To: Design team
Subject: Kick-off, bench-top continuous band sealer

Small food packers fill stand-up pouches by hand and close them one at a time on lever sealers. They want a bench machine that carries each filled bag upright on its own conveyor and closes the mouth as it passes. We plan 1,500 machines a year at a works cost of no more than EUR 600.

**Bags**
- Up to 3 kg filled, with a base up to 120 mm deep.
- Seal line adjustable from 180 to 280 mm above the conveyor.
- On some pouches the mouth sits up to 15 mm off the middle of the base, to either side.

**Seal**
- At least 8 mm wide, set before the bag is let go, and embossed to a depth the operator can adjust.
- Sealing temperature adjustable up to 230 °C, ready within 5 minutes of switching on.
- Speed adjustable up to at least 10 m/min. The bag must not lean: mean speeds at its foot and mouth may differ by 2 % at most.

**Machine**
- Footprint within 950 x 450 mm, handles included. Two people must be able to lift it: 40 kg at most.
- 230 V, 50 Hz, no more than 800 W, so that four machines can share a 16 A circuit.
- It must take the 750 x 15 x 0.2 mm sealing belts that our customers already stock. An operator changes them on the bench without dismantling the drive.
- It stands in a dry food room and is wiped down daily with mild detergent, never hosed.
- An emergency stop within reach must cut heat and drive. Fingers must not be able to reach hot or running parts of the sealing section in normal use.

Show me the layout, the reasons for the main choices, and a verdict on every target, including those you miss.

**Design reasoning**

**What the bag asks for**

The bag has to be held twice, at its foot and at its mouth, and both holds must move together. A 3 kg bag dragging on the conveyor deck at a friction of 0.4 needs 12 N. With belt and bearing drag I allow 27 N, which is 0.7 Nm at the belt's 26 mm mean radius.

At 10 m/min the film moves 167 mm/s. A heating block 100 mm long, with an 8 mm lead-in at each end, presses over 84 mm and gives 0.5 s of heat. A cooling block of the same length follows while the belts still grip the seam. The land is 10 mm wide, which covers the 8 mm seal and stays inside the 15 mm belt.

**Moving the head, not the conveyor**

Something must move 100 mm for the bag heights. If the head stood still, the conveyor's supports would need slots for 100 mm of rise, and the loading height would change with every bag size. I move the head instead. Two legs of folded 2 mm stainless steel slide in 20 x 50 mm tube posts, each clamped by a star knob and a nut plate. A pin through the post carries the nut plate, so it cannot drop. The head travels 150 mm and puts the seal line 161 to 311 mm above the belt.

I put the head at about 22 kg. Hung 100 mm in front of the posts, it bends each leg with 11 Nm. At a section modulus of about 1,700 mm³ that is 6.5 MPa, so the clamps matter and the legs' strength does not.

For mouths that are off centre, the conveyor stands on two slotted saddles that slide on the base rails, 30 mm out and 20 mm in. The saddles' ears add 25 mm of fine height adjustment.

**One motor for foot and mouth**

Two motors would make the height adjustment easy, but small DC motors slow under load. Holding 2 % would need speed feedback and a second drive, and the cost target rules that out. One 24 V worm gear motor, 75 rpm and 4 Nm, drives everything through equal ratios.

The sealing belts run on 52 mm wheels: π x 52.2 x 75 gives 12.3 m/min. The conveyor rollers are 50 mm under a 2 mm belt: π x 52 x 75 gives 12.25 m/min. The two differ by 0.4 %, reckoned at the belts' mid-thickness.

The drive must reach the conveyor at any head height. A telescopic shaft between two universal joints is the obvious way. In this layout, at the brief's limits, there would be 93 mm between joints 48 mm long when closed and 193 mm when open, so halves of 93 mm at most would part. I use one 8 mm square bar that slides up through a sleeve gear in the head, with a single universal joint below. The sleeve drives the bar on a land only 3 mm long between two cones, so the bar can lean when the conveyor is moved across. Mitre gears, a countershaft and a chain take the motion to the drive roller. The roller is in two halves, so the chain runs between them under the belt.

**Bringing two belts together**

The stocked belt fixes the wheel spacing: 2 x 293 + π x 52.2 = 750 mm. The wheels have 54 mm rims, which I hold 0.25 mm clear of the bag's plane, so the axes lie 54.5 mm apart across the film. The 37-tooth, module 1.5 gears need 55.5 mm. I therefore stagger the two driving wheels by 10.5 mm along the machine and keep the same gear on both.

The blocks press the belts together. The rear pair is fixed and sets the plane. The front pair floats on rods, pushed by two springs of about 17 N per block, and yields up to 3.5 mm. A brass block grows about 0.5 mm between its rods at 300 °C, so one rod runs in a round sleeve and the other in a slotted one.

Each heating block holds a 300 W cartridge. The brass weighs about 0.28 kg, so 0.28 x 380 x 210 = 22 kJ, or 75 s before losses. The customers' belts are PTFE on glass, good to 260 °C. The cooling blocks are aluminium, with six air holes each under a fan.

Behind the blocks a knurled wheel presses the seam against a silicone tyre. A front knob squeezes its spring. Two short guide belts lead the mouth out.

Each idler sits in a sliding seat with a 50 N spring. It pushes in 6 mm, which frees 12 mm of belt, enough to pass the 1 mm rims. The guide belts come off first, and wheels and gears stay in place.

**Stainless outside, plated steel inside**

Daily wiping calls for 304 on the frame, bed, housing and guard. Inside the head, cost decides for zinc-plated S235. The 6 mm mechanism plate carries the gear train's bearing seats, and the holes that fix gear centres are bored in one set-up. It weighs about 7 kg.

At 1,500 a year, sheet parts are laser-cut or punched and then folded, which needs no dedicated dies. Posts and rails are sawn tube, welded. Rollers, bearing seats and all wheels but the brass embossing wheel are turned from 6061, with each bearing seat bored in one chucking. Tools pay where a shape repeats or cannot be folded: sintered gears (four alike per machine), the moulded ABS panel, the silicone tyres and the drawn infeed plate. Motor, power supply, heaters, controller, switches, knobs, belts, chain, mitre gears, joint and bearings are bought.

**Building it**

The frame is welded first, then takes feet, legs and clamps. The conveyor is built on its bed. The belt is endless and goes on over the front side, so the bed is left open at the tail end. Head parts go onto the mechanism plate: seats with their spindles and the slides with their wheels, then gears and motor, then the driving and backing wheels, then the blocks on their holders, then the belts. The guard follows, and the housing is lowered onto the plate. Last, the head is screwed to the legs and the square bar dropped through it into the joint.

**Check against the brief**

- Works cost EUR 600: not costed; parts and hours must be priced, with the lift and guards, before release. One motor, four like spur gears, plated steel inside and folded sheet serve it.
- Bag of 3 kg: met; 0.7 Nm at the drive roller, and about as much again for the sealing belts' drag on the blocks (4 faces x 34 N x 0.2 x 26 mm), of the motor's 4 Nm.
- Base 120 mm deep: met, on a 150 mm belt.
- Seal line 180 to 280 mm: met, 161 to 311 mm.
- Mouth 15 mm off centre: met, 20 mm on the shorter side.
- Seal 8 mm wide: met by the 10 mm land. Setting at full speed is to be tested, since the cooling blocks have no fins. Adjustable embossing: provided, depth to be tested.
- 230 °C: the setting is provided, within the belts' 260 °C. Whether 600 W hold it at 10 m/min, against the heat that belts and film carry off, must still be worked out. The controller's range goes to 300 °C, where the belts would wear fast and an overshoot could open the 310 °C cut-out, so its set point is locked at 230 °C at most before the machine leaves the works. If its relay sticks, only that cut-out stops the heat, so one that spares the belts must replace it.
- Ready in 5 minutes: to be tested.
- 10 m/min: met, about 12.0 with 0.5 V allowed for the speed board's loss.
- Speeds within 2 %: not shown. The mean of 0.4 % holds only if the conveyor belt's fabric lies at mid-thickness and nothing slips. Fabric 0.5 mm nearer the roller makes it about 2.4 %, so the rollers must be sized to the belt's measured pitch line, and slip tested. The leaning bar adds a ripple that averages out: about 1.4 % at 9.5° and 2.7 % at the extreme of 13.1°.
- Footprint: met, 850 x 385 mm with the pressure knob backed off.
- 40 kg: estimated at 34 kg without the lift and the guards still to be added, to be weighed with them.
- 800 W: met; 600 + 75 + 12 = 687 W before the power supply's losses.
- Stocked belt: met, 750 mm path. Changing it on the bench is to be tested.
- Wiping: met on the stainless covers. The blackened square bar and the open chain must be kept dry and oiled.
- Emergency stop: met; it sits on the front panel and breaks both mains poles. With a plain power rocker, releasing it would restart the machine. The power switch is therefore a no-volt release: a magnet holds it closed, lets go at a stop, and it closes again only by its start button.
- Fingers: missed. The guard covers the front and the entry guide the bag's way in, but a finger can reach belts and hot blocks from below, from behind and past the open ends. Before release guards must close these ways, all but a slot for the film and vents for the cooling air, and they may cost room above the filling and time at a belt change. The turning square bar is bare too, below the head and up to 96 mm above the housing; it needs a telescopic sleeve and a cap.

Two more points stay open, and one trade-off is mine. Only the two post clamps hold the head, at an estimated 390 N against its 216 N, still to be tested, so it must be supported while they are slack. Before release it needs a self-locking lift that carries it at every height with both clamps slack. The model still lacks this lift and the closing guards. The countershaft's bearings sit in the two sides of a folded bed, and at the edge of the tolerances their offset nearly uses up what they bear; they need self-aligning bearings, or seats bored in line. The 6 mm plate and the parts turned from bar are heavier than they need be.

design.py (build123d, millimetres) builds the pieces and their assembly, and ends with product, the parts list, where each made piece names the folder of its shop programs. Its other words: bodies: what moves as one, the first standing still; joins: how the copies of a body hold; joints: a tree, each at 0 in the pose drawn; stops: copies that meet at the end of a range; loops: pins that close a linkage; couples: gears, screws, belts and cables; followers: pushed along until they touch; springs: their two ends; cables: drawn only; order: each copy with the way it comes from, and how far; show: about six seconds of the product at work; along: threaded on before the wire is fixed; carries: the load of its use; yearly: how many are made in a year; spec: the ratings, loads, sizes and flows of such a product; turn: leaves its place by turning. Part 1 of 3:

FILE: design.py
"""Vertical continuous band sealer: a sealing head on two posts over a belt conveyor."""
from math import acos, atan2, cos, degrees, hypot, pi, radians, sin, sqrt, tan

from build123d import *


# Stock
SKIN, SHEET, BRACKET, PLATE, CHASSIS = 1.2, 1.5, 2, 4, 6
PLATE_BEND = 5
WALL, TUBE_R = 1.5, 3
SHAFT, FLAT = 12, 5  # the round shafts, and their flats from the axis
B6201, B6004, B626 = (12, 32, 10), (20, 42, 12), (6, 19, 6)  # ball bearings: bore, outside, width
LIP, GRIP = 3, 0.02  # the shoulder behind a bearing, and how much its N7 seat is under size
SEAT_6201 = B6201[1] - GRIP
SPIGOT, SPIGOT_WALL, DOWEL = 2, 1.5, 3  # what locates a bearing seat, and a bracket
SLIP_SHAFT = SHAFT - 0.02  # slides through a bearing by hand

# Base
FOOT_H, FOOT_Y = 12, 162
RAIL_W, RAIL_H, RAIL_L, RAIL_SLOPE = 20, 40, 370, 10
RAIL_X, RAIL_Y, BUSH_D, BUSH_L = 267, 56, 16, 19
RAIL_Z, RAIL_TOP = FOOT_H + RAIL_H / 2, FOOT_H + RAIL_H
SPAN = 2 * RAIL_X - RAIL_W
CROSS_YS, CROSS_Z = (-78, 190), 28
POST_D, POST_H, POST_Y, CLAMP_Z = 50, 263, 137, 300
BAR_H, BAR_D, BAR_Z, GROOVE_L, GROOVE_W, GROOVE_Z = 40, 17, 184, 20, 2, 8  # cross rail
BAR_END = 4  # its flanges run out flush with the posts' backs, so the bevel unit rises in front of it
LEG_L, LEG_W, LEG_D, LIFT = 290, 45.8, 14, (-25, 125)  # at its lowest a leg stands on its rail
LEG_SCREWS = [(x, y) for x in (-13, 1) for y in (-33, 33)]
CLAMP_SLOT, NUT_PLATE, CROSS_SLIDE = 9, 8, (-30, 20)  # the conveyor pulls out and pushes in
CROSS_TRAVEL, SIDE_KNOB_Y = CROSS_SLIDE[1] - CROSS_SLIDE[0], sum(CROSS_SLIDE) / 2
POST_PIN, POST_PIN_DROP = 5, 15  # under the clamp bolt: it carries the nut plate and ends the lift

# Conveyor; heights from the rollers' axes
ROLLER_Z, ROLLER_D, ROLLER_X, TAIL_X = 116, 50, -373, 370
BELT_W, BELT_T = 150, 2
BED_W, BED_ENDS, DECK_ENDS, BED_BOTTOM, BED_KNEE = 160, (-410, 407), (-345, 285), -59, 285
BED_Y, BED_IN, DECK = BED_W / 2, BED_W / 2 - SHEET, ROLLER_D / 2
RIB_FROM, RIB_TO, RIB_W, RIB_H = (290, -39), (384, -18), 5, 2
BOLT_X, BOLT_Z, RAISE = 265, -41, 25
EAR_Y = BED_IN - 0.3
SPACER_D, SPACER_L = 16, 2 * (EAR_Y - BRACKET) - 0.6
STUD_PITCH, ROLLER_SEAT_L, ROLLER_L, ROLLER_Y = 27, 24, 40, 33
TAIL_L, TAIL_SLOT, TAKE_UP, TENSION_Y = 150, (333, 377), 20, 92
TAIL_SHIM, AXLE_END = 3, 10
LUG_X, LUG_Y, LUG_ZS = BED_ENDS[1] + 2 * SHEET, 99, (-32, 8)  # the flanges on which the tension knobs bear
INFEED_X, INFEED_L, INFEED_TOP, INFEED_H, INFEED_R = 272, 168, 29.5, 17.5, 28
INFEED_SCREWS, INFEED_SCREW_Z = (297, 381), 16
DRIVE_X, COUNTER_Z, SEAT_D, SEAT_R = -211, -5, 52, 21.5
CHAIN_PITCH, CHAIN_INSIDE, SPROCKET_TEETH, CHAIN_Y = 9.525, 5.72, 12, -5  # chain 06B, 46 links
MITRE_MODULE, MITRE_TEETH, MITRE_BACK = 1.5, 20, 28
DRIVE_Y = BED_IN + 1 + MITRE_BACK
BOX_W, BOX_H, BOX_L, BOX_WALL, BOX_SCREW_Z = 60, 70, 54, 6, 12
BOX_X = (BOX_W - BOX_WALL) / 2
BOX_DOWELS, BOX_FIXINGS = [(s * BOX_X, -10) for s in (-1, 1)], [(s * BOX_X, -s * 20) for s in (-1, 1)]
STRAP_X, STRAP_Z = 52, 17
CAP_D, CAP_R, CAP_L, CAP_SPIGOT, CAP_AF = 48, 19, 16, 22, 22
JOINT_Z, JOINT_L, JOINT_BORE = 49, 48, 12  # universal joint over the countershaft
SQUARE, SQUARE_L, SQUARE_SPIN = 8, 368, -72
SQUARE_BORE, SQUARE_LAND, LEAN = 9, (-9.5, -6.5), 14  # the shaft's upper joint: a short square land between two cones
SHAFT_SLOT = (-33, 45)  # in the housing's top, from the upright shaft's axis

# Head; heights from the underside of the mechanism plate
HEAD_Z, HEAD_L, HEAD_H, HEAD_FRONT, HEAD_BACK, HEAD_FLANGE = 371, 550, 141, -105, 180, 18
HEAD_TOP = CHASSIS + HEAD_H
HOUSING_SCREWS = [(s * x, y) for s in (-1, 1) for x, y in ((266, HEAD_FRONT + 10), (225, HEAD_BACK - 10))]
LID_X, LID_L, LID_FRONT, LID_BACK, LID_LAP, LOCK_Y = 10, 380, -50, 160, 12, 128
INLET_AT, HOUSING_EARTH, LID_EARTH = (215, 50), (215, 100), (150, 120)
GUARD_L, GUARD_Y, GUARD_BOTTOM, KEYHOLE_X, KEYHOLE_Z = 512, -103, -51, 167, -28
GUARD_STUD_X = -122  # the peg that carries the guard: flush, under the warning label
WELD_NUTS = {5: (9, 4, 7, 0.7), 8: (14, 6.5, 10.5, 0.9)}  # DIN 929: across flats, high, the collar's hole and its height
SUPPORT_SCREWS = [(x, -80) for x in (-130, 0, 130)]
PANEL_X, PANEL_Z, PANEL_L, PANEL_H, PANEL_T, PANEL_RIM = 135.5, 76, 258, 116, 2.5, 1.7
PANEL_SCREWS = [(x, y) for x in (-120.5, 120.5) for y in (-50, 50)]
STOP_AT, POT_AT, CONTROLLER_AT = (-91.5, -1), (-14, -36), (80, -1)
ROCKERS_AT = [(POT_AT[0] + i * 34.5, 12) for i in (-1, 0, 1)]
ROCKER_HOLE, POWER_HOLE, CONTROLLER_HOLE, STOP_HOLE = (22, 30), (22, 45), 68, 22.3  # KCD4 rocker, no-volt switch, DIN 72 x 72 case, 22 mm button
POT_LUG = 10
KNOB_D, KNOB_H, KNOB_HUB, CAP_SEAT, KNOB_GAP = 42, 22, 8, 16, 4
KNOB_INSERT = 12  # steel, so that no clamp's force passes through plastic
SMALL_KNOB_D, SMALL_KNOB_H, NECK_D, NECK_L = 28, 9, 11, 6

# Gear train
MODULE, TEETH, IDLE_TEETH, BACKLASH, GEAR_Z, GEAR_W = 1.5, 37, 35, 0.2, 13, 10
GEAR_TOP, GEAR_HUB, IDLE_BORE = GEAR_Z + GEAR_W, 18, SHAFT + 0.15
SPINDLE_SPACER, SLEEVE_R = 6, 26.5
SPINDLE_DEPTH = 2 * B6201[2] + SPINDLE_SPACER
SHELF, MOTOR_HOLES, MOTOR_PILOT, BRACKET_Y, BRACKET_X = 44, 52, 24, 64, 15
BRACKET_DOWELS, AXLE_PILOT = [Vector(s * 30, BRACKET_Y) for s in (-1, 1)], 8.5
DOWEL_HOLE = DOWEL + 0.1

# Sealing train
SEAL_Z, WHEEL_D, BAND_W, BAND_T, BAND_SPAN = -42, 52, 15, 0.2, 293  # sealing belts 750 x 15
RIM_D, TRACK_W, TYRE_BORE, BACKING_BORE = 54, 16, 46, 40
WHEEL_Y = RIM_D / 2 + 0.25  # the rims stay clear of the bag; the blocks bring the two belts together
NIP_Y, EMBOSS_X = WHEEL_D / 2 + BAND_T, -161
GUIDE_Z, GUIDE_W, GUIDE_T, GUIDE_SPAN, PULLEY_D, PULLEY_Z = -56.5, 6, 4, 157, 26, -61  # guide belts 428 x 6 x 4, stretched 3 %
GROOVE_D, GUIDE_TAKE_UP = 2 * (WHEEL_Y - GUIDE_T), 4
WHEEL_LIP, PULLEY_LIP = 48, 28.5  # under the grooves: a guide belt passes between a lip and the other, seated belt
SLIDE_END, SLIDE_W, SLIDE_H, TONGUE_W = 22, 30, 25, 16
IDLER_SEAT, EMBOSS_SEAT = (SLIDE_END, CHASSIS + 0.8), (40, CHASSIS + 0.4)  # from the axle back to the heel, and the tongue's height
HEEL_L, HEEL_H, TRACKING_X = 6, 0.5, 53  # an idler's seat rocks on its heel, and its keeper rides on the tracking screw
KEEPER_ENDS, KEEPER_PITCH, KEEPER_BACK = (-20, 62), 18, 22
IDLER_PUSH, EMBOSS_LIFT, OVERTRAVEL = 6, 3, 2
SPRING_D, SPRING_WIRE, PRESSURE_WIRE, SPRING_L, SPRING_Z, SPRING_FLOOR, STOP_SEAT = 13, 1.4, 1.7, 32, -17, 16, 4
STOP_L, STOP_W, STOP_H, STOP_SCREW = 20, 16, 25, 13
STOP_FROM_IDLER = SPRING_FLOOR + SPRING_L - STOP_SEAT
ENTRY_X, ENTRY_L, ENTRY_H, ENTRY_GAP, ENTRY_ANGLE, ENTRY_SCREWS = 228, 42, 52, 5, 16, (20, 33)
BLOCK_L, BLOCK_D, BLOCK_ZS, LAND, BLOCK_RELIEF, LEAD_IN = 100, 20, (-9, 15), 10, 2, 8
COOL_X, HEAT_X, BLOCK_PITCH, BLOCK_SCREW_Z, BLOCK_GAP = 0, 112, 86, -3, 16
BLOCK_LIFT, BLOCK_YIELD = 3, 3.5  # by its cam, and at most
ROD_D, ROD_DEPTH, ROD_PLAY, SLEEVE_HOLE, SLEEVE_SLOT, LIFT_HOLE = 5, 9, 0.3, 8, 6.4, 6.6
TOMMY_D, TOMMY_Z = 2, 11  # a cross hole by which a guide rod is drawn tight
GROWTH = 0.5  # of a brass block between its rods, at 300 C
GUIDE_XS = (-BLOCK_PITCH / 2, (BLOCK_PITCH + GROWTH) / 2)  # the round sleeve, at the infeed end, and the slotted one
BLOCK_Y, HOLDER_X, HOLDER_FACE = BAND_T, (COOL_X + HEAT_X) / 2, BLOCK_GAP + PLATE
HOLDER_Y = BLOCK_Y + BLOCK_D + BLOCK_GAP
HOLDER_SCREWS = [(x, 56) for x in (-90, 0, 90)]
CAM_D, CAM_T, CAM_REACH, CAM_VEE, CAM_SLOPE, CAM_REST, LIFT_PIN = 18, 8, 32, 4, 30, 30, 2
LIFT_PIN_Z = HOLDER_FACE + CAM_T + LIFT_PIN / 2 - BLOCK_LIFT
GUIDE_ROD_END, LIFT_ROD_END = HOLDER_FACE + 7.5, LIFT_PIN_Z + 2.2
AIR_D, AIR_HOLES = 10, [(s * (9.5 + 11.5 * i), (BLOCK_D + BLOCK_RELIEF) / 2) for s in (-1, 1) for i in range(3)]
HEATER_D, HEATER_L, HEATER_AT, SENSOR_X = 12, 95, (10, 6.5), 18
BLOCK_SPRING_D, BLOCK_SPRING_WIRE = 13.5, 1.2
GROMMET_Y, GROMMET_HOLE = 26, 12  # one on each side of the bag's path
FAN_X, FAN_HOLES, FAN_H = -5, 71.5, 25  # 80 mm fan
BOARD_AT, BOARD_SIZE, BOARD_HOLES, BOARD_Z = (100, 115), (80, 60), (70, 50), 14
SUPPLY_AT, SUPPLY_SIZE, SUPPLY_HOLES = (-25, 108), (99, 97, 30), 55  # enclosed 75 W power supply
STRIP_AT, STRIP_HOLES, EARTH_AT = (195, 85), 64, (195, 140)

UP, DOWN, FRONT, BACK, RIGHT, LEFT = Rot(), Rot(X=180), Rot(X=90), Rot(X=-90), Rot(Y=90), Rot(Y=-90)
HALVES = (Rot(), Rot(Z=180))
FOOTED = (Align.CENTER, Align.CENTER, Align.MIN)
HUNG = (Align.CENTER, Align.CENTER, Align.MAX)
CUT = Mode.SUBTRACT


def polar(r, angle):
    return Vector(r * cos(radians(angle)), r * sin(radians(angle)))


def meshing(a, b, reach):
    """The centre that lies `reach` from both a and b, on the left of the way from a to b."""
    way = b - a
    return a + way / 2 + Vector(-way.Y, way.X).normalized() * sqrt(reach ** 2 - way.length ** 2 / 4)


def phase(spin, centre, teeth, mate, mate_teeth):
    """How far a gear's mate is turned so that its gaps meet the gear's teeth."""
    line = degrees(atan2((mate - centre).Y, (mate - centre).X))
    return (line + 180 + (180 + (line - spin) * teeth) / mate_teeth) % (360 / mate_teeth)


STAGGER = sqrt((MODULE * TEETH) ** 2 - (2 * WHEEL_Y) ** 2)
REAR, FORE = [Vector(HOLDER_X - (BAND_SPAN + s * STAGGER) / 2, s * WHEEL_Y) for s in (1, -1)]
BACKING, EMBOSS, SLEEVE = Vector(EMBOSS_X, NIP_Y), Vector(EMBOSS_X, -NIP_Y), Vector(DRIVE_X, DRIVE_Y)
MOTOR = meshing(BACKING, REAR, MODULE * TEETH)
IDLE = meshing(BACKING, SLEEVE, MODULE * (TEETH + IDLE_TEETH) / 2)
IDLERS = [c + Vector(BAND_SPAN, 0) for c in (REAR, FORE)]
PULLEYS = [Vector(c.X - GUIDE_SPAN, s * (WHEEL_Y - (GROOVE_D - PULLEY_D) / 2)) for c, s in ((REAR, 1), (FORE, -1))]
SLIDES = [Pos(IDLERS[0]), Pos(IDLERS[1]), Pos(EMBOSS) * Rot(Z=90)]  # their springs push toward +x of each
TRIPOD, SUPPLY_SCREWS = (90, 210, 330), [Vector(s * SUPPLY_HOLES / 2, 0) for s in (-1, 1)]
REGISTERS = {B6201[1] + 2 * SPIGOT_WALL: [REAR, FORE, BACKING], B6004[1] + 2 * SPIGOT_WALL: [SLEEVE]}  # bored for the seats' spigots


def grid(x, y):
    return [Vector(i * x / 2, j * y / 2) for i in (-1, 1) for j in (-1, 1)]


# Features that many pieces share

def turned(*profile):
    """A solid of revolution about z from (diameter, z) corners."""
    with BuildPart() as body:
        with BuildSketch(Plane.XZ):
            Polygon(*[(d / 2, z) for d, z in profile], align=None)
        revolve(axis=Axis.Z)
    return body.part


def tube(outside, bore, z0, z1):
    return turned((bore, z0), (outside, z0), (outside, z1), (bore, z1))


def rod(d, z0, z1, edge=0.5):
    return turned((0, z0), (d - 2 * edge, z0), (d, z0 + edge), (d, z1 - edge), (d - 2 * edge, z1), (0, z1))


def blind(d, depth):
    """A drilled hole below z = 0, with the drill's point."""
    return turned((0, 0), (d, 0), (d, -depth), (0, -depth - 0.3 * d))


PITCH = {3: 0.5, 4: 0.7, 5: 0.8, 6: 1, 8: 1.25}


def tapped(d, depth):
    """A blind thread below z = 0, drilled three pitches deeper."""
    core, floor = d - PITCH[d], depth + 3 * PITCH[d]
    return turned((0, 0), (d, 0), (d, -depth), (core, -depth), (core, -floor), (0, -floor - 0.3 * core))


def folded(t, r, *line):
    """The section of a sheet of thickness t, bent with inside radius r along its middle line."""
    start, *corners = [Vector(p) for p in line]
    with BuildSketch() as section:
        with BuildLine():
            for corner, after in zip(corners, corners[1:]):
                into, out = (corner - start).normalized(), (after - corner).normalized()
                setback = (r + t / 2) * tan(radians(into.get_angle(out) / 2))
                leg = Line(start, corner - into * setback)
                start = TangentArc(leg @ 1, corner + out * setback, tangent=into) @ 1
            Line(start, corners[-1])
        trace(line_width=t)
    return section.sketch


def rib(length, width, height):
    """A pressed rib on z = 0, by the sizes of its flat top."""
    with BuildPart() as form:
        with BuildSketch():
            SlotOverall(length + 2 * height, width + 2 * height)
        extrude(amount=height, taper=45)
    return form.part


def wrap(wheels, grow):
    """The face inside a belt round (x, y, radius) wheels, listed anticlockwise."""
    pairs = list(zip(wheels, wheels[1:] + wheels[:1]))
    leave = [degrees(atan2(b[1] - a[1], b[0] - a[0]) - acos((a[2] - b[2]) / hypot(b[0] - a[0], b[1] - a[1]))) for a, b in pairs]
    with BuildSketch() as face:
        with BuildLine():
            for i, (a, b) in enumerate(pairs):
                CenterArc(a[:2], a[2] + grow, leave[i - 1], (leave[i] - leave[i - 1]) % 360)
                Line(Vector(a[:2]) + polar(a[2] + grow, leave[i]), Vector(b[:2]) + polar(b[2] + grow, leave[i]))
        make_face()
    return face.sketch


def spur(teeth):
    """Involute teeth of 20 degrees, one of them on +x."""
    pitch = MODULE * teeth / 2
    base, root, tip = pitch * cos(radians(20)), pitch - 1.25 * MODULE, pitch + MODULE
    involute = lambda r: tan(acos(base / r)) - acos(base / r)
    half = lambda r: degrees((pi * MODULE - BACKLASH) / (4 * pitch) + involute(pitch) - involute(max(r, base)))
    with BuildSketch() as face:
        with BuildLine():
            for a in (360 * i / teeth for i in range(teeth)):
                for side in (-1, 1):
                    ThreePointArc(*[polar(r, a + side * half(r)) for r in (root, pitch, tip)])
                RadiusArc(polar(tip, a - half(tip)), polar(tip, a + half(tip)), -tip)
                RadiusArc(polar(root, a + half(root)), polar(root, a + 360 / teeth - half(root)), -root)
        make_face()
    return face.sketch


def flat(z0, z1, at=FLAT):
    """What is milled off a shaft for a set screw or a D bore."""
    return Solid.make_box(5, 20, z1 - z0, Plane((at, -10, z0)))


def radial(d, z, reach=30):
    """A set screw's hole along +x."""
    return Solid.make_cylinder(d / 2, reach, Plane((0, 0, z), z_dir=(1, 0, 0)))


# Base

def make_base_rail():
    with BuildPart() as rail:
        with BuildSketch(Plane.XZ):
            RectangleRounded(RAIL_W, RAIL_H, TUBE_R)
            offset(amount=-WALL, mode=CUT)
        extrude(amount=RAIL_L, both=True)
        with BuildSketch(Plane.YZ):
            Trapezoid(RAIL_L + RAIL_H * tan(radians(RAIL_SLOPE)), RAIL_H, 90 - RAIL_SLOPE)
        extrude(amount=RAIL_W, both=True, mode=Mode.INTERSECT)
        with Locations(Pos(Y=SIDE_KNOB_Y - RAIL_Y) * RIGHT):
            Hole(BUSH_D / 2)
        with Locations(*[(0, y, -RAIL_H / 2) for y in (-FOOT_Y, FOOT_Y)]):
            Cylinder(3.3 / 2, 4 * WALL, mode=CUT)
    return rail.part


def make_rail_bush():
    return tube(BUSH_D - 0.125, 8, -BUSH_L / 2, BUSH_L / 2)  # 5/8 inch bar


def make_rail_cap():
    with BuildPart() as cap:
        with BuildSketch():
            RectangleRounded(RAIL_W, RAIL_H, TUBE_R)
        extrude(amount=SHEET)
    return cap.part


def make_cross_piece():
    with BuildPart() as piece:
        with BuildSketch(Plane.YZ):
            RectangleRounded(RAIL_H, RAIL_W, TUBE_R)
            offset(amount=-WALL, mode=CUT)
        extrude(amount=SPAN / 2, both=True)
    return piece.part


def make_post():
    with BuildPart() as post:
        with BuildSketch():
            RectangleRounded(RAIL_W, POST_D, TUBE_R)
            offset(amount=-WALL, mode=CUT)
        extrude(amount=POST_H)
        add(radial(8.5, CLAMP_Z - RAIL_TOP), mode=CUT)
        with Locations(Pos(Z=CLAMP_Z - RAIL_TOP - POST_PIN_DROP) * RIGHT):
            Hole(POST_PIN / 2)
    return post.part


GROOVES = [Pos(x * (SPAN / 2 - GROOVE_L / 2 - 5), SHEET, z * GROOVE_Z) * BACK for x in (-1, 1) for z in (-1, 1)]


def make_cross_rail(grooves=GROOVES):
    m, z = SHEET / 2, (BAR_H - SHEET) / 2
    with BuildPart() as rail:
        with BuildSketch(Plane.YZ):
            add(folded(SHEET, SHEET, (BAR_D, z), (m, z), (m, -z), (BAR_D, -z)))
        extrude(amount=SPAN / 2, both=True)
        with BuildSketch():
            Polygon((SPAN / 2, BAR_END), (SPAN / 2, BAR_D), (SPAN / 2 - GROOVE_L, BAR_D), align=None)
            mirror(about=Plane.YZ)
        extrude(amount=BAR_H, both=True, mode=CUT)
        for place in grooves:
            add(place * rib(GROOVE_L, GROOVE_W, SHEET))
            add(place * Pos(Z=-SHEET) * rib(GROOVE_L, GROOVE_W, SHEET), mode=CUT)
    return rail.part


def make_leg():
    x, y, clamp = RAIL_W / 2 - WALL - BRACKET / 2, (LEG_W - BRACKET) / 2, CLAMP_Z - HEAD_Z + PLATE
    tip, top, bottom = RAIL_W / 2 - WALL - LEG_D, clamp - LIFT[0] + 6, clamp - LIFT[1] - POST_PIN_DROP - POST_PIN / 2
    with BuildPart() as leg:
        with BuildSketch():
            add(folded(BRACKET, BRACKET, (tip, y), (x, y), (x, -y), (tip, -y)))
        extrude(amount=-LEG_L)
        with BuildSketch(Plane.YZ):
            with Locations((0, (top + bottom) / 2)):
                SlotOverall(top - bottom + 0.1, CLAMP_SLOT, rotation=90)
        extrude(amount=RAIL_W, mode=CUT)
    return leg.part


def make_leg_plate():
    with BuildPart() as plate:
        with BuildSketch():
            with Locations((-5, 0)):
                RectangleRounded(32, 82, 3)
            with Locations(*LEG_SCREWS):
                SlotOverall(8, 5.5, mode=CUT)  # each leg finds its own post before it is screwed tight
        extrude(amount=PLATE)
    return plate.part


def make_nut_plate():
    with BuildPart() as plate:
        with BuildSketch():
            with Locations((6, 0)):
                RectangleRounded(38, LEG_W - 4 * BRACKET - 0.4, 3)
        extrude(amount=NUT_PLATE)
        Hole(8 / 2)
        with Locations((POST_PIN_DROP, 0)):
            Hole((POST_PIN + 0.5) / 2)
    return plate.part

def make_saddle():
    """Lies on a rail: two slotted ears carry the conveyor, a tab is clamped to the rail's outside."""
    m, edge, bolt = BRACKET / 2, RAIL_W / 2 - BRACKET, ROLLER_Z + BOLT_Z - RAIL_TOP
    with BuildPart() as saddle:
        with BuildSketch(Plane.YZ.offset(edge)):
            top = bolt + RAISE + 14
            add(folded(BRACKET, BRACKET, (m - EAR_Y, top), (m - EAR_Y, m), (EAR_Y - m, m), (EAR_Y - m, top)))
        extrude(amount=-30)
        with BuildSketch(Plane.XZ):
            add(folded(BRACKET, BRACKET, (0, m), (RAIL_W / 2 + m, m), (RAIL_W / 2 + m, -36)))
        extrude(amount=50, both=True)
        with BuildSketch(Plane.XZ):
            with Locations((BOLT_X - RAIL_X, bolt + RAISE / 2)):
                RectangleRounded(CLAMP_SLOT, RAISE + 8.1, 0.5)
        extrude(amount=BED_W, both=True, mode=CUT)
        with BuildSketch(Plane.YZ):
            with Locations((0, -RAIL_H / 2)):
                SlotOverall(CROSS_TRAVEL + 8.1, CLAMP_SLOT)
        extrude(amount=RAIL_W, mode=CUT)
    return saddle.part


# Conveyor

RIB_MID, RIB_L = (Vector(RIB_FROM) + Vector(RIB_TO)) / 2, (Vector(RIB_TO) - Vector(RIB_FROM)).length
RIB_SLOPE = degrees(atan2(RIB_TO[1] - RIB_FROM[1], RIB_TO[0] - RIB_FROM[0]))

RIBS = [half * Pos(s * RIB_MID.X, -BED_Y, RIB_MID.Y) * FRONT * Rot(Z=s * RIB_SLOPE) for half in HALVES for s in (-1, 1)]
SEAT_SCREWS = [Vector(DRIVE_X, COUNTER_Z) - polar(SEAT_R, a) for a in TRIPOD]


def make_bed(ribs=RIBS):
    (left, right), m, top = BED_ENDS, SHEET / 2, DECK - 4
    with BuildPart() as bed:
        with BuildSketch(Plane.XZ.offset(-BED_Y)) as side:
            Polygon((left, top), (left, -31), (-BED_KNEE, BED_BOTTOM), (BED_KNEE, BED_BOTTOM), (right, LUG_ZS[0]), (right, top), align=None)
            fillet(side.vertices().group_by(Axis.X)[0].sort_by(Axis.Y)[-1], 20)
            fillet(side.vertices().group_by(Axis.X)[0].sort_by(Axis.Y)[0], 8)
            fillet(side.vertices().group_by(Axis.X)[-1].sort_by(Axis.Y)[-1], 6)
        extrude(amount=SHEET)
        with BuildSketch(Plane.XY.offset(LUG_ZS[0])):  # folded outward, so the bed stays open for an endless belt
            add(folded(SHEET, SHEET, (right - 1, BED_Y - m), (LUG_X - m, BED_Y - m), (LUG_X - m, LUG_Y)))
        extrude(amount=LUG_ZS[1] - LUG_ZS[0])
        fillet(bed.edges().filter_by(Axis.X).group_by(Axis.Y)[-1], 3)
        with Locations(Pos(LUG_X, TENSION_Y) * RIGHT):
            Hole(5.5 / 2, SHEET)
        mirror(about=Plane.XZ)
        with BuildSketch(Plane.YZ.offset(DECK_ENDS[0])):
            add(folded(SHEET, SHEET, (m - BED_Y, top - 1), (m - BED_Y, DECK - m), (BED_Y - m, DECK - m), (BED_Y - m, top - 1)))
        extrude(amount=DECK_ENDS[1] - DECK_ENDS[0])
        with BuildSketch(Plane.XZ):
            with Locations((ROLLER_X - STUD_PITCH / 2 - 5, 0), (ROLLER_X + STUD_PITCH / 2 - 5, 0)):
                SlotOverall(20, 6.6)
            with Locations((sum(TAIL_SLOT) / 2, 0)):
                SlotCenterToCenter(TAIL_SLOT[1] - TAIL_SLOT[0], SHAFT + 0.3)
            with Locations((-BOLT_X, BOLT_Z), (BOLT_X, BOLT_Z)):
                Rectangle(8.5, 8.5)  # DIN 603 M8 square neck
            with Locations(*SEAT_SCREWS):
                Circle(4.5 / 2)
            with Locations(*[(x, INFEED_SCREW_Z) for x in INFEED_SCREWS]):
                Circle(4.2 / 2)  # clinch nuts M3
        extrude(amount=BED_Y, both=True, mode=CUT)
        with BuildSketch(Plane.XZ):  # for the bevel unit
            with Locations((DRIVE_X, COUNTER_Z)):
                Circle(B6201[1] / 2 + SPIGOT_WALL)
                for d, places in ((4.5, [(-STRAP_X, STRAP_Z), (STRAP_X, STRAP_Z)]), (3.4, BOX_FIXINGS), (DOWEL + 0.05, BOX_DOWELS[:1])):
                    with Locations(*places):
                        Circle(d / 2)
                with Locations(BOX_DOWELS[1]):
                    SlotOverall(DOWEL + 1.5, DOWEL + 0.05)
        extrude(amount=-BED_Y, mode=CUT)
        for place in ribs:
            add(place * rib(RIB_L, RIB_W, RIB_H))
            add(place * Pos(Z=-SHEET) * rib(RIB_L, RIB_W, RIB_H), mode=CUT)
    return bed.part


def infeed_form(inset, back, depth):
    """The drawn shape of the infeed plate, `inset` under its outside."""
    with BuildPart() as form:
        with BuildSketch(Plane.XY.offset(-inset)) as plan:
            with Locations((-back, 0)):
                Rectangle(back + INFEED_L - inset, BED_W + 2 * (SKIN - inset), align=(Align.MIN, Align.CENTER))
            fillet(plan.vertices().group_by(Axis.X)[-1], INFEED_R - inset)
        extrude(amount=inset - depth)
        fillet(form.edges().group_by(Axis.Z)[-1].sort_by(Axis.X)[1:], 3 * SKIN - inset)
    return form.part


def make_infeed_plate():
    with BuildPart() as plate:
        add(infeed_form(0, 0, INFEED_H))
        add(infeed_form(SKIN, 0, INFEED_H), mode=CUT)
        with BuildSketch(Plane.XZ):
            Polygon((0, -4), (0, -INFEED_H), (11, -INFEED_H), align=None)
            with Locations(*[(x - INFEED_X, INFEED_SCREW_Z - INFEED_TOP) for x in INFEED_SCREWS]):
                Circle(3.4 / 2)
        extrude(amount=BED_W, both=True, mode=CUT)
    return plate.part


def make_seat(bearing=B6201, depth=B6201[2], bolt_r=SEAT_R):
    """A round bearing seat with three M4 threads; a spigot round its mouth stands above z = 0."""
    outside, bore, length = 2 * bolt_r + SEAT_D - 2 * SEAT_R, bearing[1] - GRIP, depth + LIP
    spigot = bearing[1] + 2 * SPIGOT_WALL - 0.06
    with BuildPart() as seat:
        add(turned((bore + 1, SPIGOT), (spigot, SPIGOT), (spigot, 0), (outside, 0), (outside, 0.5 - length), (outside - 1, -length),
                   (bore - 5, -length), (bore - 5, -depth), (bore, -depth), (bore, SPIGOT - 0.5)))
        with PolarLocations(bolt_r, 3, TRIPOD[0]):
            if length > 16:
                add(tapped(4, 10), mode=CUT)
            else:
                Hole(4 / 2)
    return seat.part


def make_roller_seat():
    """It slides over its bearing, which is tight on the shaft."""
    bore, floor = B6201[1] + GRIP, ROLLER_SEAT_L - B6201[2]
    with BuildPart() as seat:
        add(turned((0, 0), (41, 0), (42, -0.5), (42, -ROLLER_SEAT_L), (bore + 1, -ROLLER_SEAT_L), (bore, 0.5 - ROLLER_SEAT_L),
                   (bore, -floor), (21, -floor), (21, 1 - floor), (0, 1 - floor)))
        with Locations((0, -STUD_PITCH / 2), (0, STUD_PITCH / 2)):
            add(tapped(6, 8), mode=CUT)
    return seat.part


def make_drive_shaft():
    end = BED_IN - ROLLER_SEAT_L + B6201[2]
    with BuildPart() as shaft:
        add(rod(SHAFT, -end, end))
        add(flat(-ROLLER_Y - 8, ROLLER_Y + 8), mode=CUT)
    return shaft.part


def make_drive_roller():
    end, boss = ROLLER_L / 2, BED_IN - ROLLER_SEAT_L - ROLLER_Y
    with BuildPart() as roller:
        add(turned((SHAFT, -end), (ROLLER_D - 1, -end), (ROLLER_D, 0.5 - end), (ROLLER_D, end - 0.5), (ROLLER_D - 1, end),
                   (18, end), (18, boss), (SHAFT, boss)))
        add(radial(5, 0), mode=CUT)
    return roller.part


def make_countershaft():
    with BuildPart() as shaft:
        add(rod(SLIP_SHAFT, -DRIVE_Y + 12, BED_IN - LIP))
        add([flat(-14, 2), flat(-DRIVE_Y, -BED_Y - 1)], mode=CUT)
    return shaft.part


def make_tail_roller():
    end, bore = TAIL_L / 2, SEAT_6201
    with BuildPart() as roller:
        add(turned((30, 0), (ROLLER_D, 0), (ROLLER_D, end - 0.5), (ROLLER_D - 1, end), (bore + 1, end), (bore, end - 0.5),
                   (bore, end - B6201[2]), (30, end - B6201[2])))
        mirror(about=Plane.XY)
    return roller.part


def axle_blank(d):
    shoulder, end = BED_Y + 5, TENSION_Y + 7
    half = [(d, shoulder - (d - AXLE_END) / 2), (AXLE_END, shoulder), (AXLE_END, end - 1), (AXLE_END - 2, end), (0, end)]
    return turned(*half, *[(across, -z) for across, z in half[::-1]])


def make_tail_axle():
    with BuildPart() as axle:
        add(axle_blank(SLIP_SHAFT))
        with Locations(Pos(Z=-TENSION_Y) * RIGHT, Pos(Z=TENSION_Y) * RIGHT):
            Hole(5 / 2)
    return axle.part


def make_spacer_tube():
    return tube(SPACER_D, SPACER_D - 4, -SPACER_L / 2, SPACER_L / 2)


def make_bevel_box():
    """Its axis lies on the countershaft, its open end is dowelled and screwed to the bed."""
    with BuildPart() as box:
        with BuildSketch(Plane.XZ):
            RectangleRounded(BOX_W, BOX_H, BOX_WALL + 1)
            offset(amount=-BOX_WALL, mode=CUT)
        extrude(amount=-BOX_L)
        with Locations((0, DRIVE_Y - BED_Y, BOX_H / 2)):
            Hole(CAP_SPIGOT / 2, 2 * BOX_WALL)
            with PolarLocations(CAP_R, 3, TRIPOD[0]):
                Hole(3 / 2, 2 * BOX_WALL)
        with Locations(*[Pos(s * BOX_X, BOX_L, BOX_SCREW_Z) * BACK for s in (-1, 1)], *[Pos(x, 0, z) * FRONT for x, z in BOX_FIXINGS]):
            add(tapped(3, 8), mode=CUT)
        with Locations(*[Pos(x, 0, z) * FRONT for x, z in BOX_DOWELS]):
            add(blind(DOWEL - GRIP, 9), mode=CUT)
    return box.part


def make_bevel_strap():
    m, end, edge = BRACKET / 2, STRAP_X + 8, BOX_H / 2 - BOX_WALL + 1
    half = [(end, m), (STRAP_X - 11, m), (BOX_W / 2 + 5, BOX_L + m)]
    with BuildPart() as strap:
        with BuildSketch():
            add(folded(BRACKET, BRACKET, *half, *[(-x, y) for x, y in half[::-1]]))
        extrude(amount=edge, both=True)
        chamfer(strap.edges().filter_by(Axis.Y).filter_by(lambda e: abs(e.center().X) > end - 1).group_by(Axis.Z)[0], 15)  # clear of the carriage bolt
        with BuildSketch(Plane.XZ):
            for s in (-1, 1):
                with Locations((s * STRAP_X, STRAP_Z)):
                    Circle(4.5 / 2)
                with Locations((s * BOX_X, BOX_SCREW_Z)):
                    Circle(3.4 / 2)
        extrude(amount=-2 * BOX_L, mode=CUT)
    return strap.part


def make_bevel_cap():
    below = MITRE_BACK - BOX_H / 2
    with BuildPart() as cap:
        add(turned((0, below + 1), (CAP_SPIGOT - 0.05, below + 1), (CAP_SPIGOT - 0.05, 0), (CAP_D, 0), (CAP_D, 2.5), (CAP_D - 1, 3), (0, 3)))
        with BuildSketch():
            RegularPolygon(CAP_AF / 2, 6, major_radius=False)
        extrude(amount=below + CAP_L)
        Hole(16 / 2)
        with PolarLocations(CAP_R, 3, TRIPOD[0]):
            Hole(3.4 / 2)
    return cap.part


def make_stub_shaft():
    """From the countershaft's axis: mitre gear, journal, collar, joint."""
    collar, top, d = MITRE_BACK + CAP_L + 0.2, JOINT_Z + JOINT_BORE, SHAFT - 0.04
    with BuildPart() as shaft:
        add(turned((0, 12), (d - 1, 12), (d, 12.5), (d, collar), (16, collar), (16, collar + 2), (10, collar + 2), (10, top - 0.5), (9, top), (0, top)))
        add([flat(12, MITRE_BACK - 1), flat(JOINT_Z + 1, top, 4)], mode=CUT)
    return shaft.part


def make_square_shaft():
    with BuildPart() as shaft:
        Box(SQUARE, SQUARE, SQUARE_L, align=FOOTED)
    return shaft.part


# Head

def make_mechanism_plate():
    front = GUARD_Y + 2
    with BuildPart() as plate:
        with BuildSketch():
            with Locations((0, front)):
                RectangleRounded(HEAD_L - 2, HEAD_BACK - 1 - front, 3, align=(Align.CENTER, Align.MIN))
            for d, places in {
                **REGISTERS, AXLE_PILOT: [IDLE], DOWEL - GRIP: [MOTOR + p for p in BRACKET_DOWELS],
                GROMMET_HOLE: [(HOLDER_X, s * GROMMET_Y) for s in (-1, 1)],
                5.5: [c - Vector(STOP_FROM_IDLER + STOP_SCREW, 0) for c in IDLERS],
                4.5: HOUSING_SCREWS + [Vector(SUPPLY_AT) + p for p in SUPPLY_SCREWS]
                     + [c + polar(SEAT_R, a) for c in (REAR, FORE, BACKING) for a in TRIPOD] + [SLEEVE + polar(SLEEVE_R, a) for a in TRIPOD],
                4.2: [Vector(BOARD_AT) + p for p in grid(*BOARD_HOLES)],  # clinch standoffs M3
                5: [(s * (RAIL_X + x), POST_Y + y) for s in (-1, 1) for x, y in LEG_SCREWS] + SUPPORT_SCREWS
                   + [(HOLDER_X + x, s * y) for s in (-1, 1) for x, y in HOLDER_SCREWS] + [MOTOR + Vector(s * BRACKET_X, BRACKET_Y) for s in (-1, 1)]
                   + [c + Vector(TRACKING_X, 0) for c in IDLERS],
                4: [Vector(FAN_X, 0) + p for p in grid(FAN_HOLES, FAN_HOLES)] + [EARTH_AT] + [Vector(STRIP_AT) + Vector(s * STRIP_HOLES / 2, 0) for s in (-1, 1)]
                   + [(ENTRY_X + x, 0) for x in ENTRY_SCREWS],
            }.items():
                with Locations(*places):
                    Circle(d / 2, mode=CUT)
            for place, back in zip(SLIDES, 2 * [IDLER_SEAT[0] + IDLER_PUSH] + [EMBOSS_SEAT[0] + EMBOSS_LIFT]):
                with Locations(place * Pos(X=-back)):
                    Rectangle(back + SLIDE_END + OVERTRAVEL, TONGUE_W + 0.4, align=(Align.MIN, Align.CENTER), mode=CUT)
            with Locations(*PULLEYS):
                SlotCenterToCenter(2 * GUIDE_TAKE_UP, 6.4, mode=CUT)
            for x in range(-30, 31, 12):  # the fan's grille
                with Locations((FAN_X + x, 0)):
                    SlotOverall(2 * round(sqrt(36 ** 2 - x ** 2)), 6, rotation=90, mode=CUT)
        extrude(amount=CHASSIS)
    return plate.part


def make_housing():
    m, end, relief = SKIN / 2, HEAD_L / 2, 4
    front, back, top, low = HEAD_FRONT + m, HEAD_BACK - m, HEAD_TOP - m, CHASSIS + m
    with BuildPart() as housing:
        with BuildSketch(Plane.YZ):
            add(folded(SKIN, SKIN, (HEAD_FRONT + HEAD_FLANGE, low), (front, low), (front, top), (back, top), (back, low), (HEAD_BACK - HEAD_FLANGE, low)))
        extrude(amount=end, both=True)
        with Locations(*[(s * end, (front + back) / 2, HEAD_TOP) for s in (-1, 1)]):
            Box(2 * relief, 2 * HEAD_BACK, 2 * relief, mode=CUT)
        with BuildSketch(Plane.XZ.offset(-HEAD_FRONT - relief)):
            add(folded(SKIN, SKIN, (m - end, CHASSIS + 3), (m - end, top), (end - m, top), (end - m, CHASSIS + 3)))
        extrude(amount=2 * relief - HEAD_BACK + HEAD_FRONT)
        with Locations(*[(s * (end - m), (front + back) / 2, CHASSIS + 3) for s in (-1, 1)]):
            Box(SKIN, back - front - SKIN - 0.6, HEAD_H - 3 - relief, align=FOOTED)
        with BuildSketch(Plane.XY.offset(HEAD_TOP)):
            with Locations((LID_X, LID_FRONT - 5.5)):
                Rectangle(LID_L - 2 * LID_LAP, LOCK_Y + 12 - LID_FRONT + 5.5, align=(Align.CENTER, Align.MIN))
            with Locations(SLEEVE + Vector(0, sum(SHAFT_SLOT) / 2)):
                SlotOverall(SHAFT_SLOT[1] - SHAFT_SLOT[0], 14, rotation=90)
        extrude(amount=-SKIN, mode=CUT)
        with BuildSketch(Plane.XZ.offset(-HEAD_FRONT)):
            with Locations((PANEL_X, PANEL_Z)):  # the steel backs the panel round each control
                for d, places in ((34, [STOP_AT]), (28, [POT_AT]), (5.4, PANEL_SCREWS)):
                    with Locations(*places):
                        Circle(d / 2)
                for size, place in (((96, 35), ROCKERS_AT[1]), ((30, 50), ROCKERS_AT[0]), ((73, 73), CONTROLLER_AT)):
                    with Locations(place):
                        RectangleRounded(*size, 2)
        extrude(amount=-SKIN, mode=CUT)
        with BuildSketch(Plane.XZ.offset(-HEAD_BACK)):  # air slots and mains inlet
            with Locations((0, PANEL_Z)), GridLocations(16, 0, 15, 1):
                SlotOverall(70, 4, rotation=90)
            with Locations(INLET_AT):
                Rectangle(27.5, 31.5)  # fused IEC 60320 C14 inlet
            with Locations(HOUSING_EARTH):
                Circle(4 / 2)
        extrude(amount=SKIN, mode=CUT)
        with Locations(*[(x, y, CHASSIS) for x, y in HOUSING_SCREWS]):
            Cylinder(5.4 / 2, SKIN, align=FOOTED, mode=CUT)  # clinch nuts M4
        with Locations(*[(s * (RAIL_X + x), POST_Y + y, CHASSIS) for s in (-1, 1) for x, y in LEG_SCREWS if y > 0]):
            Cylinder(6 / 2, SKIN, align=FOOTED, mode=CUT)  # room for the leg screws' tips
    return housing.part


def make_lid():  # lip
    """Its front lip hooks under the housing's top; the lock's cam holds the back down, and its nut keeps the lid from sliding off."""
    m = SKIN / 2
    knee = Vector(LID_FRONT - 2, m)
    with BuildPart() as lid:
        with BuildSketch():
            with Locations((0, LID_FRONT)):
                RectangleRounded(LID_L, LID_BACK - LID_FRONT, 3, align=(Align.CENTER, Align.MIN))
        extrude(amount=SKIN)
        with BuildSketch(Plane.YZ):
            add(folded(SKIN, SKIN, (0, m), knee, knee + polar(12, 220)))
        extrude(amount=LID_L / 2 - LID_LAP - 0.5, both=True)
        with Locations((0, LOCK_Y)):
            Hole(16.2 / 2)
        with Locations(LID_EARTH):
            Hole(4 / 2)
    return lid.part


def make_guard():
    m = SKIN / 2
    knee = Vector(m, GUARD_BOTTOM)
    with BuildPart() as guard:
        with BuildSketch(Plane.YZ):
            add(folded(SKIN, SKIN, (m, CHASSIS - 0.5), knee, knee + polar(14, -45)))
        extrude(amount=GUARD_L / 2, both=True)
        fillet(guard.edges().filter_by(lambda e: abs(e.length - SKIN) < 0.01).sort_by(Axis.Z)[:2], 2)
        with BuildSketch(Plane.XZ):
            with Locations((GUARD_STUD_X, KEYHOLE_Z)):
                Circle(5 / 2)
            with Locations((EMBOSS_X, 0)):
                SlotCenterToCenter(-2 * SPRING_Z, 13, rotation=90)
            with Locations((KEYHOLE_X, KEYHOLE_Z + 15)):
                Circle(11 / 2)
            with Locations((KEYHOLE_X, KEYHOLE_Z + 7)):
                SlotCenterToCenter(14, 5.5, rotation=90)
        extrude(amount=-SKIN, mode=CUT)
    return guard.part

def make_guard_support():
    m, face = PLATE / 2, GUARD_Y + SKIN
    with BuildPart() as support:
        with BuildSketch(Plane.YZ):
            add(folded(PLATE, PLATE_BEND, (-71, -m), (face + m, -m), (face + m, -40)))
        extrude(amount=185, both=True)
        with Locations(*SUPPORT_SCREWS):
            Hole(5.5 / 2)
        with BuildSketch(Plane.XZ.offset(-face)):
            for d, place in ((8, (EMBOSS_X, SPRING_Z)), (5, (KEYHOLE_X, KEYHOLE_Z))):
                with Locations(place):
                    Circle(WELD_NUTS[d][2] / 2)
            with Locations((GUARD_STUD_X, KEYHOLE_Z)):
                SlotOverall(7.5, 5.3)
        extrude(amount=-PLATE, mode=CUT)
    return support.part


def make_entry_guide():
    """A tapering channel, open below: it leads the bag's mouth between the idlers and keeps fingers from them."""
    m, flat = SHEET / 2, SHEET + 0.5
    wall = Pos(Y=ENTRY_GAP / 2) * Rot(Z=ENTRY_ANGLE)
    near, far = [(wall * Pos(x, -flat)).position for x in (0, ENTRY_L)]
    with BuildPart() as guide:
        with BuildSketch(Plane(wall * Plane.YZ.location)):
            add(folded(SHEET, SHEET, (-flat, -m), (m, -m), (m, -ENTRY_H)))
        extrude(amount=ENTRY_L)
        with BuildSketch():
            Polygon((near.X, 0), (far.X, 0), far, near, align=None)
        extrude(amount=-SHEET)
        mirror(about=Plane.XZ)
        with Locations(*[(x, 0) for x in ENTRY_SCREWS]):
            Hole(4.5 / 2)
    return guide.part

def make_panel():
    with BuildPart() as panel:
        with BuildSketch():
            RectangleRounded(PANEL_L, PANEL_H, 2)
        extrude(amount=PANEL_T + PANEL_RIM, taper=2)
        with BuildSketch(Plane.XY.offset(PANEL_T)):
            Rectangle(PANEL_L - 10, PANEL_H - 10)
            with Locations(*PANEL_SCREWS):
                RectangleRounded(15, 15, 6, mode=CUT)
            with Locations(*PANEL_SCREWS):
                Circle(9 / 2)
        extrude(amount=PANEL_RIM, mode=CUT)
        with BuildSketch():
            with Locations(ROCKERS_AT[0]):
                Rectangle(*POWER_HOLE)
            with Locations(*ROCKERS_AT[1:]):
                Rectangle(*ROCKER_HOLE)
            with Locations(CONTROLLER_AT):
                Rectangle(CONTROLLER_HOLE, CONTROLLER_HOLE)
            for d, places in ((STOP_HOLE, [STOP_AT]), (8.2, [POT_AT]), (3.2, [Vector(POT_AT) - Vector(POT_LUG, 0)]), (4.5, PANEL_SCREWS)):
                with Locations(*places):
                    Circle(d / 2)
        extrude(amount=PANEL_T, mode=CUT)
        with BuildSketch(Plane.XY.offset(PANEL_T)):  # the speed scale
            with Locations(POT_AT), PolarLocations(14.5, 16, -60, 300, endpoint=True):
                Rectangle(3, 1.2)
        extrude(amount=-0.3, mode=CUT)
    return panel.part


def make_bearing_spacer():
    return tube(17, 12.5, 0, SPINDLE_SPACER)


def make_spindle():
    collar, end, top = SEAL_Z + 10, SEAL_Z - 20, GEAR_TOP - 0.5  # the screw clamps gear, bearings and spacer on the collar
    with BuildPart() as spindle:
        add(turned((0, end), (SHAFT - 1, end), (SHAFT, end + 0.5), (SHAFT, collar), (17, collar), (17, -SPINDLE_DEPTH),
                   (SHAFT, -SPINDLE_DEPTH), (SHAFT, top - 0.5), (SHAFT - 1, top), (0, top)))
        add([flat(-0.5, top), flat(end, GUIDE_Z + 5)], mode=CUT)
        with Locations((0, 0, top)):
            add(tapped(5, 12), mode=CUT)
    return spindle.part


def d_bore(play):
    with BuildSketch() as bore:
        Circle((SHAFT + play) / 2)
        split(bisect_by=Plane.YZ.offset(FLAT + play / 2), keep=Keep.BOTTOM)
    return bore.sketch


def make_spur_gear():
    with BuildPart() as gear:
        Cylinder(GEAR_HUB / 2, GEAR_Z, align=FOOTED)
        with BuildSketch(Plane.XY.offset(GEAR_Z)):
            add(spur(TEETH))
        extrude(amount=GEAR_W)
        with BuildSketch():
            add(d_bore(0.06))
        extrude(amount=GEAR_TOP, mode=CUT)
    return gear.part


def make_intermediate_gear():
    with BuildPart() as gear:
        with BuildSketch():
            add(spur(IDLE_TEETH))
        extrude(amount=GEAR_W / 2, both=True)
        Hole(IDLE_BORE / 2)
    return gear.part


def sleeve_blank(outside, bore):
    """The bore flares both ways from its land, so the shaft drives on while it leans after the conveyor."""
    journal, groove = B6004[0], -B6004[2]
    return turned((28, GEAR_TOP), (outside, GEAR_TOP), (outside, GEAR_Z), (26, GEAR_Z), (26, 0), (journal, 0), (journal, groove),
                  (19, groove), (19, groove - 1.3), (journal, groove - 1.3), (journal, -15.5), (journal - 1, -16),  # groove for DIN 471 20
                  (16.5, -16), (14, SQUARE_LAND[0]), (bore, SQUARE_LAND[0]), (bore, SQUARE_LAND[1]), (14, SQUARE_LAND[1]))


def make_sleeve_gear():
    with BuildPart() as gear:
        with BuildSketch():
            add(spur(TEETH))
            Rectangle(SQUARE_BORE, SQUARE_BORE, mode=CUT)
        extrude(amount=GEAR_TOP, both=True)
        add(sleeve_blank(MODULE * (TEETH + 3), SQUARE), mode=Mode.INTERSECT)
    return gear.part


def make_axle(stand, journal, d=SHAFT):
    """A shouldered sleeve that one M6 screw clamps down."""
    end = stand + journal
    return turned((6.6, 0), (17, 0), (17, stand), (d, stand), (d, end - 0.5), (d - 1, end), (6.6, end))


def make_gear_axle():
    with BuildPart() as axle:
        add([make_axle(GEAR_Z - CHASSIS, GEAR_W + 0.3), tube(AXLE_PILOT - 0.03, 6.6, 1 - CHASSIS, 0)])
    return axle.part


def make_wheel_axle():
    return make_axle(-SEAL_Z - B6201[2] / 2 - SLIDE_H, B6201[2] - 0.2)


def make_motor_bracket():
    m, riser = PLATE / 2, BRACKET_Y - 20
    with BuildPart() as bracket:
        with BuildSketch(Plane.YZ):
            add(folded(PLATE, PLATE_BEND, (BRACKET_Y + 10, CHASSIS + m), (riser, CHASSIS + m), (riser, SHELF - m), (-35, SHELF - m)))
        extrude(amount=38, both=True)
        Hole(MOTOR_PILOT / 2)
        with Locations(*BRACKET_DOWELS):
            Hole(DOWEL_HOLE / 2)
        with Locations(*grid(MOTOR_HOLES, MOTOR_HOLES - 8), (-BRACKET_X, BRACKET_Y), (BRACKET_X, BRACKET_Y)):
            Hole(5.5 / 2)
    return bracket.part


def make_driving_wheel():
    """Two rims, between which the tyre is moulded on, and under them a groove for the guide belt."""
    rim, w, groove = RIM_D, TRACK_W / 2, GUIDE_Z - SEAL_Z
    with BuildPart() as wheel:
        add(turned((SHAFT, 10), (rim, 10), (rim, w), (TYRE_BORE, w), (TYRE_BORE, -w), (rim, -w), (rim, groove + 3.5), (GROOVE_D, groove + 3.5),
                   (GROOVE_D, groove - 3.5), (WHEEL_LIP, groove - 3.5), (WHEEL_LIP, -19), (WHEEL_LIP - 2, -20), (SHAFT, -20)))
        add(radial(5, groove), mode=CUT)
    return wheel.part


def make_backing_wheel():
    w = TRACK_W / 2
    with BuildPart() as wheel:
        add(turned((SHAFT, 10), (46, 10), (46, w), (BACKING_BORE, w), (BACKING_BORE, -w), (44, -w), (42, -10), (26, -10), (26, -19.5), (25, -20), (SHAFT, -20)))
        add(radial(5, GUIDE_Z - SEAL_Z), mode=CUT)
    return wheel.part


def make_tyre(bore=TYRE_BORE):  # moulded on its wheel, so it is not stretched
    return tube(WHEEL_D, bore, -TRACK_W / 2, TRACK_W / 2)


def make_idler_wheel():
    rim, w, bore, seat = RIM_D, TRACK_W / 2, SEAT_6201, B6201[2] / 2
    return turned((27, 10), (rim, 10), (rim, w), (WHEEL_D, w), (WHEEL_D, -w), (rim, -w), (rim, -10), (bore + 1, -10), (bore, -9.5), (bore, seat), (27, seat))


def make_embossing_wheel():  # knurled
    d, w, bore, seat = 4 * NIP_Y - WHEEL_D, LAND / 2, SEAT_6201, B6201[2] / 2
    return turned((27, 8), (d - 6, 8), (d, w), (d, -w), (d - 4, -7), (bore + 1, -7), (bore, -6.5), (bore, seat), (27, seat))


def make_guide_pulley():
    bore, seat = B626[1] - GRIP / 2, B626[2]
    return turned((16, 9), (30, 9), (30, 8), (PULLEY_D, 8), (PULLEY_D, 1), (PULLEY_LIP, 1), (PULLEY_LIP, 0), (bore, 0), (bore, seat), (16, seat))


def make_pulley_post():
    length = -PULLEY_Z - B626[2]
    return turned((6.4, 0), (14, 0), (14, length - 7), (10, length - 5), (10, length), (6.4, length))


def slide_block(heel, tongue, keeper_x):
    """It hangs by its tongue in a window of the plate; the axle's thread is on z."""
    with BuildPart() as seat:
        with Locations(((SLIDE_END - heel) / 2, 0)):
            Box(heel + SLIDE_END, SLIDE_W, SLIDE_H, align=HUNG)
            Box(heel + SLIDE_END, TONGUE_W, tongue, align=FOOTED)
        with Locations((keeper_x, 0, tongue)), GridLocations(KEEPER_PITCH, 0, 2, 1):
            add(tapped(4, 9), mode=CUT)
        add(Pos(Z=-SLIDE_H) * DOWN * tapped(6, 13), mode=CUT)
        add(Pos(-heel, 0, SPRING_Z) * LEFT * blind(SPRING_D + 0.5, heel - SPRING_FLOOR), mode=CUT)
    return seat.part


def make_slide_seat():
    """The belt's pull presses its heel up on the plate and its keeper down on the tracking screw, so neither has play."""
    with BuildPart() as seat:
        add(slide_block(*IDLER_SEAT, 0))
        with BuildSketch():
            with Locations((HEEL_L, 0)), GridLocations(0, TONGUE_W + SLIDE_W, 1, 2):
                RectangleRounded(2 * SLIDE_END, SLIDE_W, 5)
        extrude(amount=-HEEL_H, mode=CUT)
    return seat.part


def make_embossing_seat():
    return slide_block(*EMBOSS_SEAT, -KEEPER_BACK)


def make_keeper():
    """Its long nose keeps a seat from cocking."""
    with BuildPart() as keeper:
        with BuildSketch():
            with Locations((sum(KEEPER_ENDS) / 2, 0)):
                RectangleRounded(KEEPER_ENDS[1] - KEEPER_ENDS[0], SLIDE_W - 2, 3)
            with GridLocations(KEEPER_PITCH, 0, 2, 1):
                Circle(4.5 / 2, mode=CUT)
        extrude(amount=PLATE)
    return keeper.part


def make_spring_stop():
    with BuildPart() as stop:
        Box(STOP_L, STOP_W, STOP_H, align=(Align.MAX, Align.CENTER, Align.MAX))
        add(Pos(X=-STOP_SCREW) * tapped(5, 10), mode=CUT)
        add(Pos(Z=SPRING_Z) * RIGHT * blind(SPRING_D + 0.5, STOP_SEAT), mode=CUT)
    return stop.part


def make_spring(outside, wire, length):
    return tube(outside, outside - 2 * wire, 0, length)


def make_holder():
    m = PLATE / 2
    with BuildPart() as holder:
        with BuildSketch(Plane.YZ):
            add(folded(PLATE, PLATE_BEND, (66, -m), (HOLDER_Y + m, -m), (HOLDER_Y + m, SEAL_Z - 13)))
        extrude(amount=(HEAT_X - COOL_X + BLOCK_L) / 2, both=True)
        with Locations(*HOLDER_SCREWS):
            Hole(5.5 / 2)
        with BuildSketch(Plane.XZ.offset(-HOLDER_Y)):
            with Locations((0, SEAL_Z + BLOCK_SCREW_Z)), GridLocations(HEAT_X - COOL_X, 0, 2, 1):
                Circle(LIFT_HOLE / 2)
                with Locations(*[(x, 0) for x in GUIDE_XS]):
                    Circle(SLEEVE_HOLE / 2)
        extrude(amount=-PLATE, mode=CUT)
    return holder.part


BLOCK_SECTION = [(BLOCK_RELIEF, BLOCK_ZS[0]), (BLOCK_D, BLOCK_ZS[0]), (BLOCK_D, BLOCK_ZS[1]), (BLOCK_RELIEF, BLOCK_ZS[1]),
                 (BLOCK_RELIEF, LAND / 2 + BLOCK_RELIEF), (0, LAND / 2), (0, -LAND / 2), (BLOCK_RELIEF, -LAND / 2 - BLOCK_RELIEF)]


def block():
    """The land at y = 0 presses on a sealing belt; it has a lead-in at each end."""
    with BuildPart() as bar:
        with BuildSketch(Plane.YZ):
            Polygon(*BLOCK_SECTION, align=None)
        extrude(amount=BLOCK_L / 2, both=True)
        with BuildSketch():
            Polygon((BLOCK_L / 2 - LEAD_IN, 0), (BLOCK_L / 2, 0), (BLOCK_L / 2, 1.5), align=None)
            mirror(about=Plane.YZ)
        extrude(amount=LAND, both=True, mode=CUT)
        with Locations(*[Pos(s * BLOCK_PITCH / 2, BLOCK_D, BLOCK_SCREW_Z) * BACK for s in (-1, 0, 1)]):
            add(tapped(5, 11), mode=CUT)
    return bar.part


def make_heating_block():
    with BuildPart() as bar:
        add(block())
        with Locations(Pos(0, *HEATER_AT) * RIGHT):
            Hole(HEATER_D / 2)
        with Locations(Pos(0, BLOCK_D, HEATER_AT[1]) * BACK):
            Hole(4 / 2, BLOCK_D - HEATER_AT[0])
        with Locations(*[Pos(s * SENSOR_X, BLOCK_D, BLOCK_SCREW_Z) * BACK for s in (-1, 1)]):
            add(tapped(4, 8), mode=CUT)
    return bar.part


def make_cooling_block():
    with BuildPart() as bar:
        add(block())
        with Locations(*AIR_HOLES):
            Hole(AIR_D / 2)
    return bar.part


def make_block_spacer():
    """Thin, so that the rear block loses hardly more heat than the front one."""
    collar, spigot, end = BLOCK_GAP - 2, SLEEVE_HOLE - 0.6, HOLDER_FACE - 0.5
    return turned((5.3, 0), (8, 0), (8, collar), (12, collar), (12, BLOCK_GAP), (spigot, BLOCK_GAP), (spigot, end), (5.3, end))
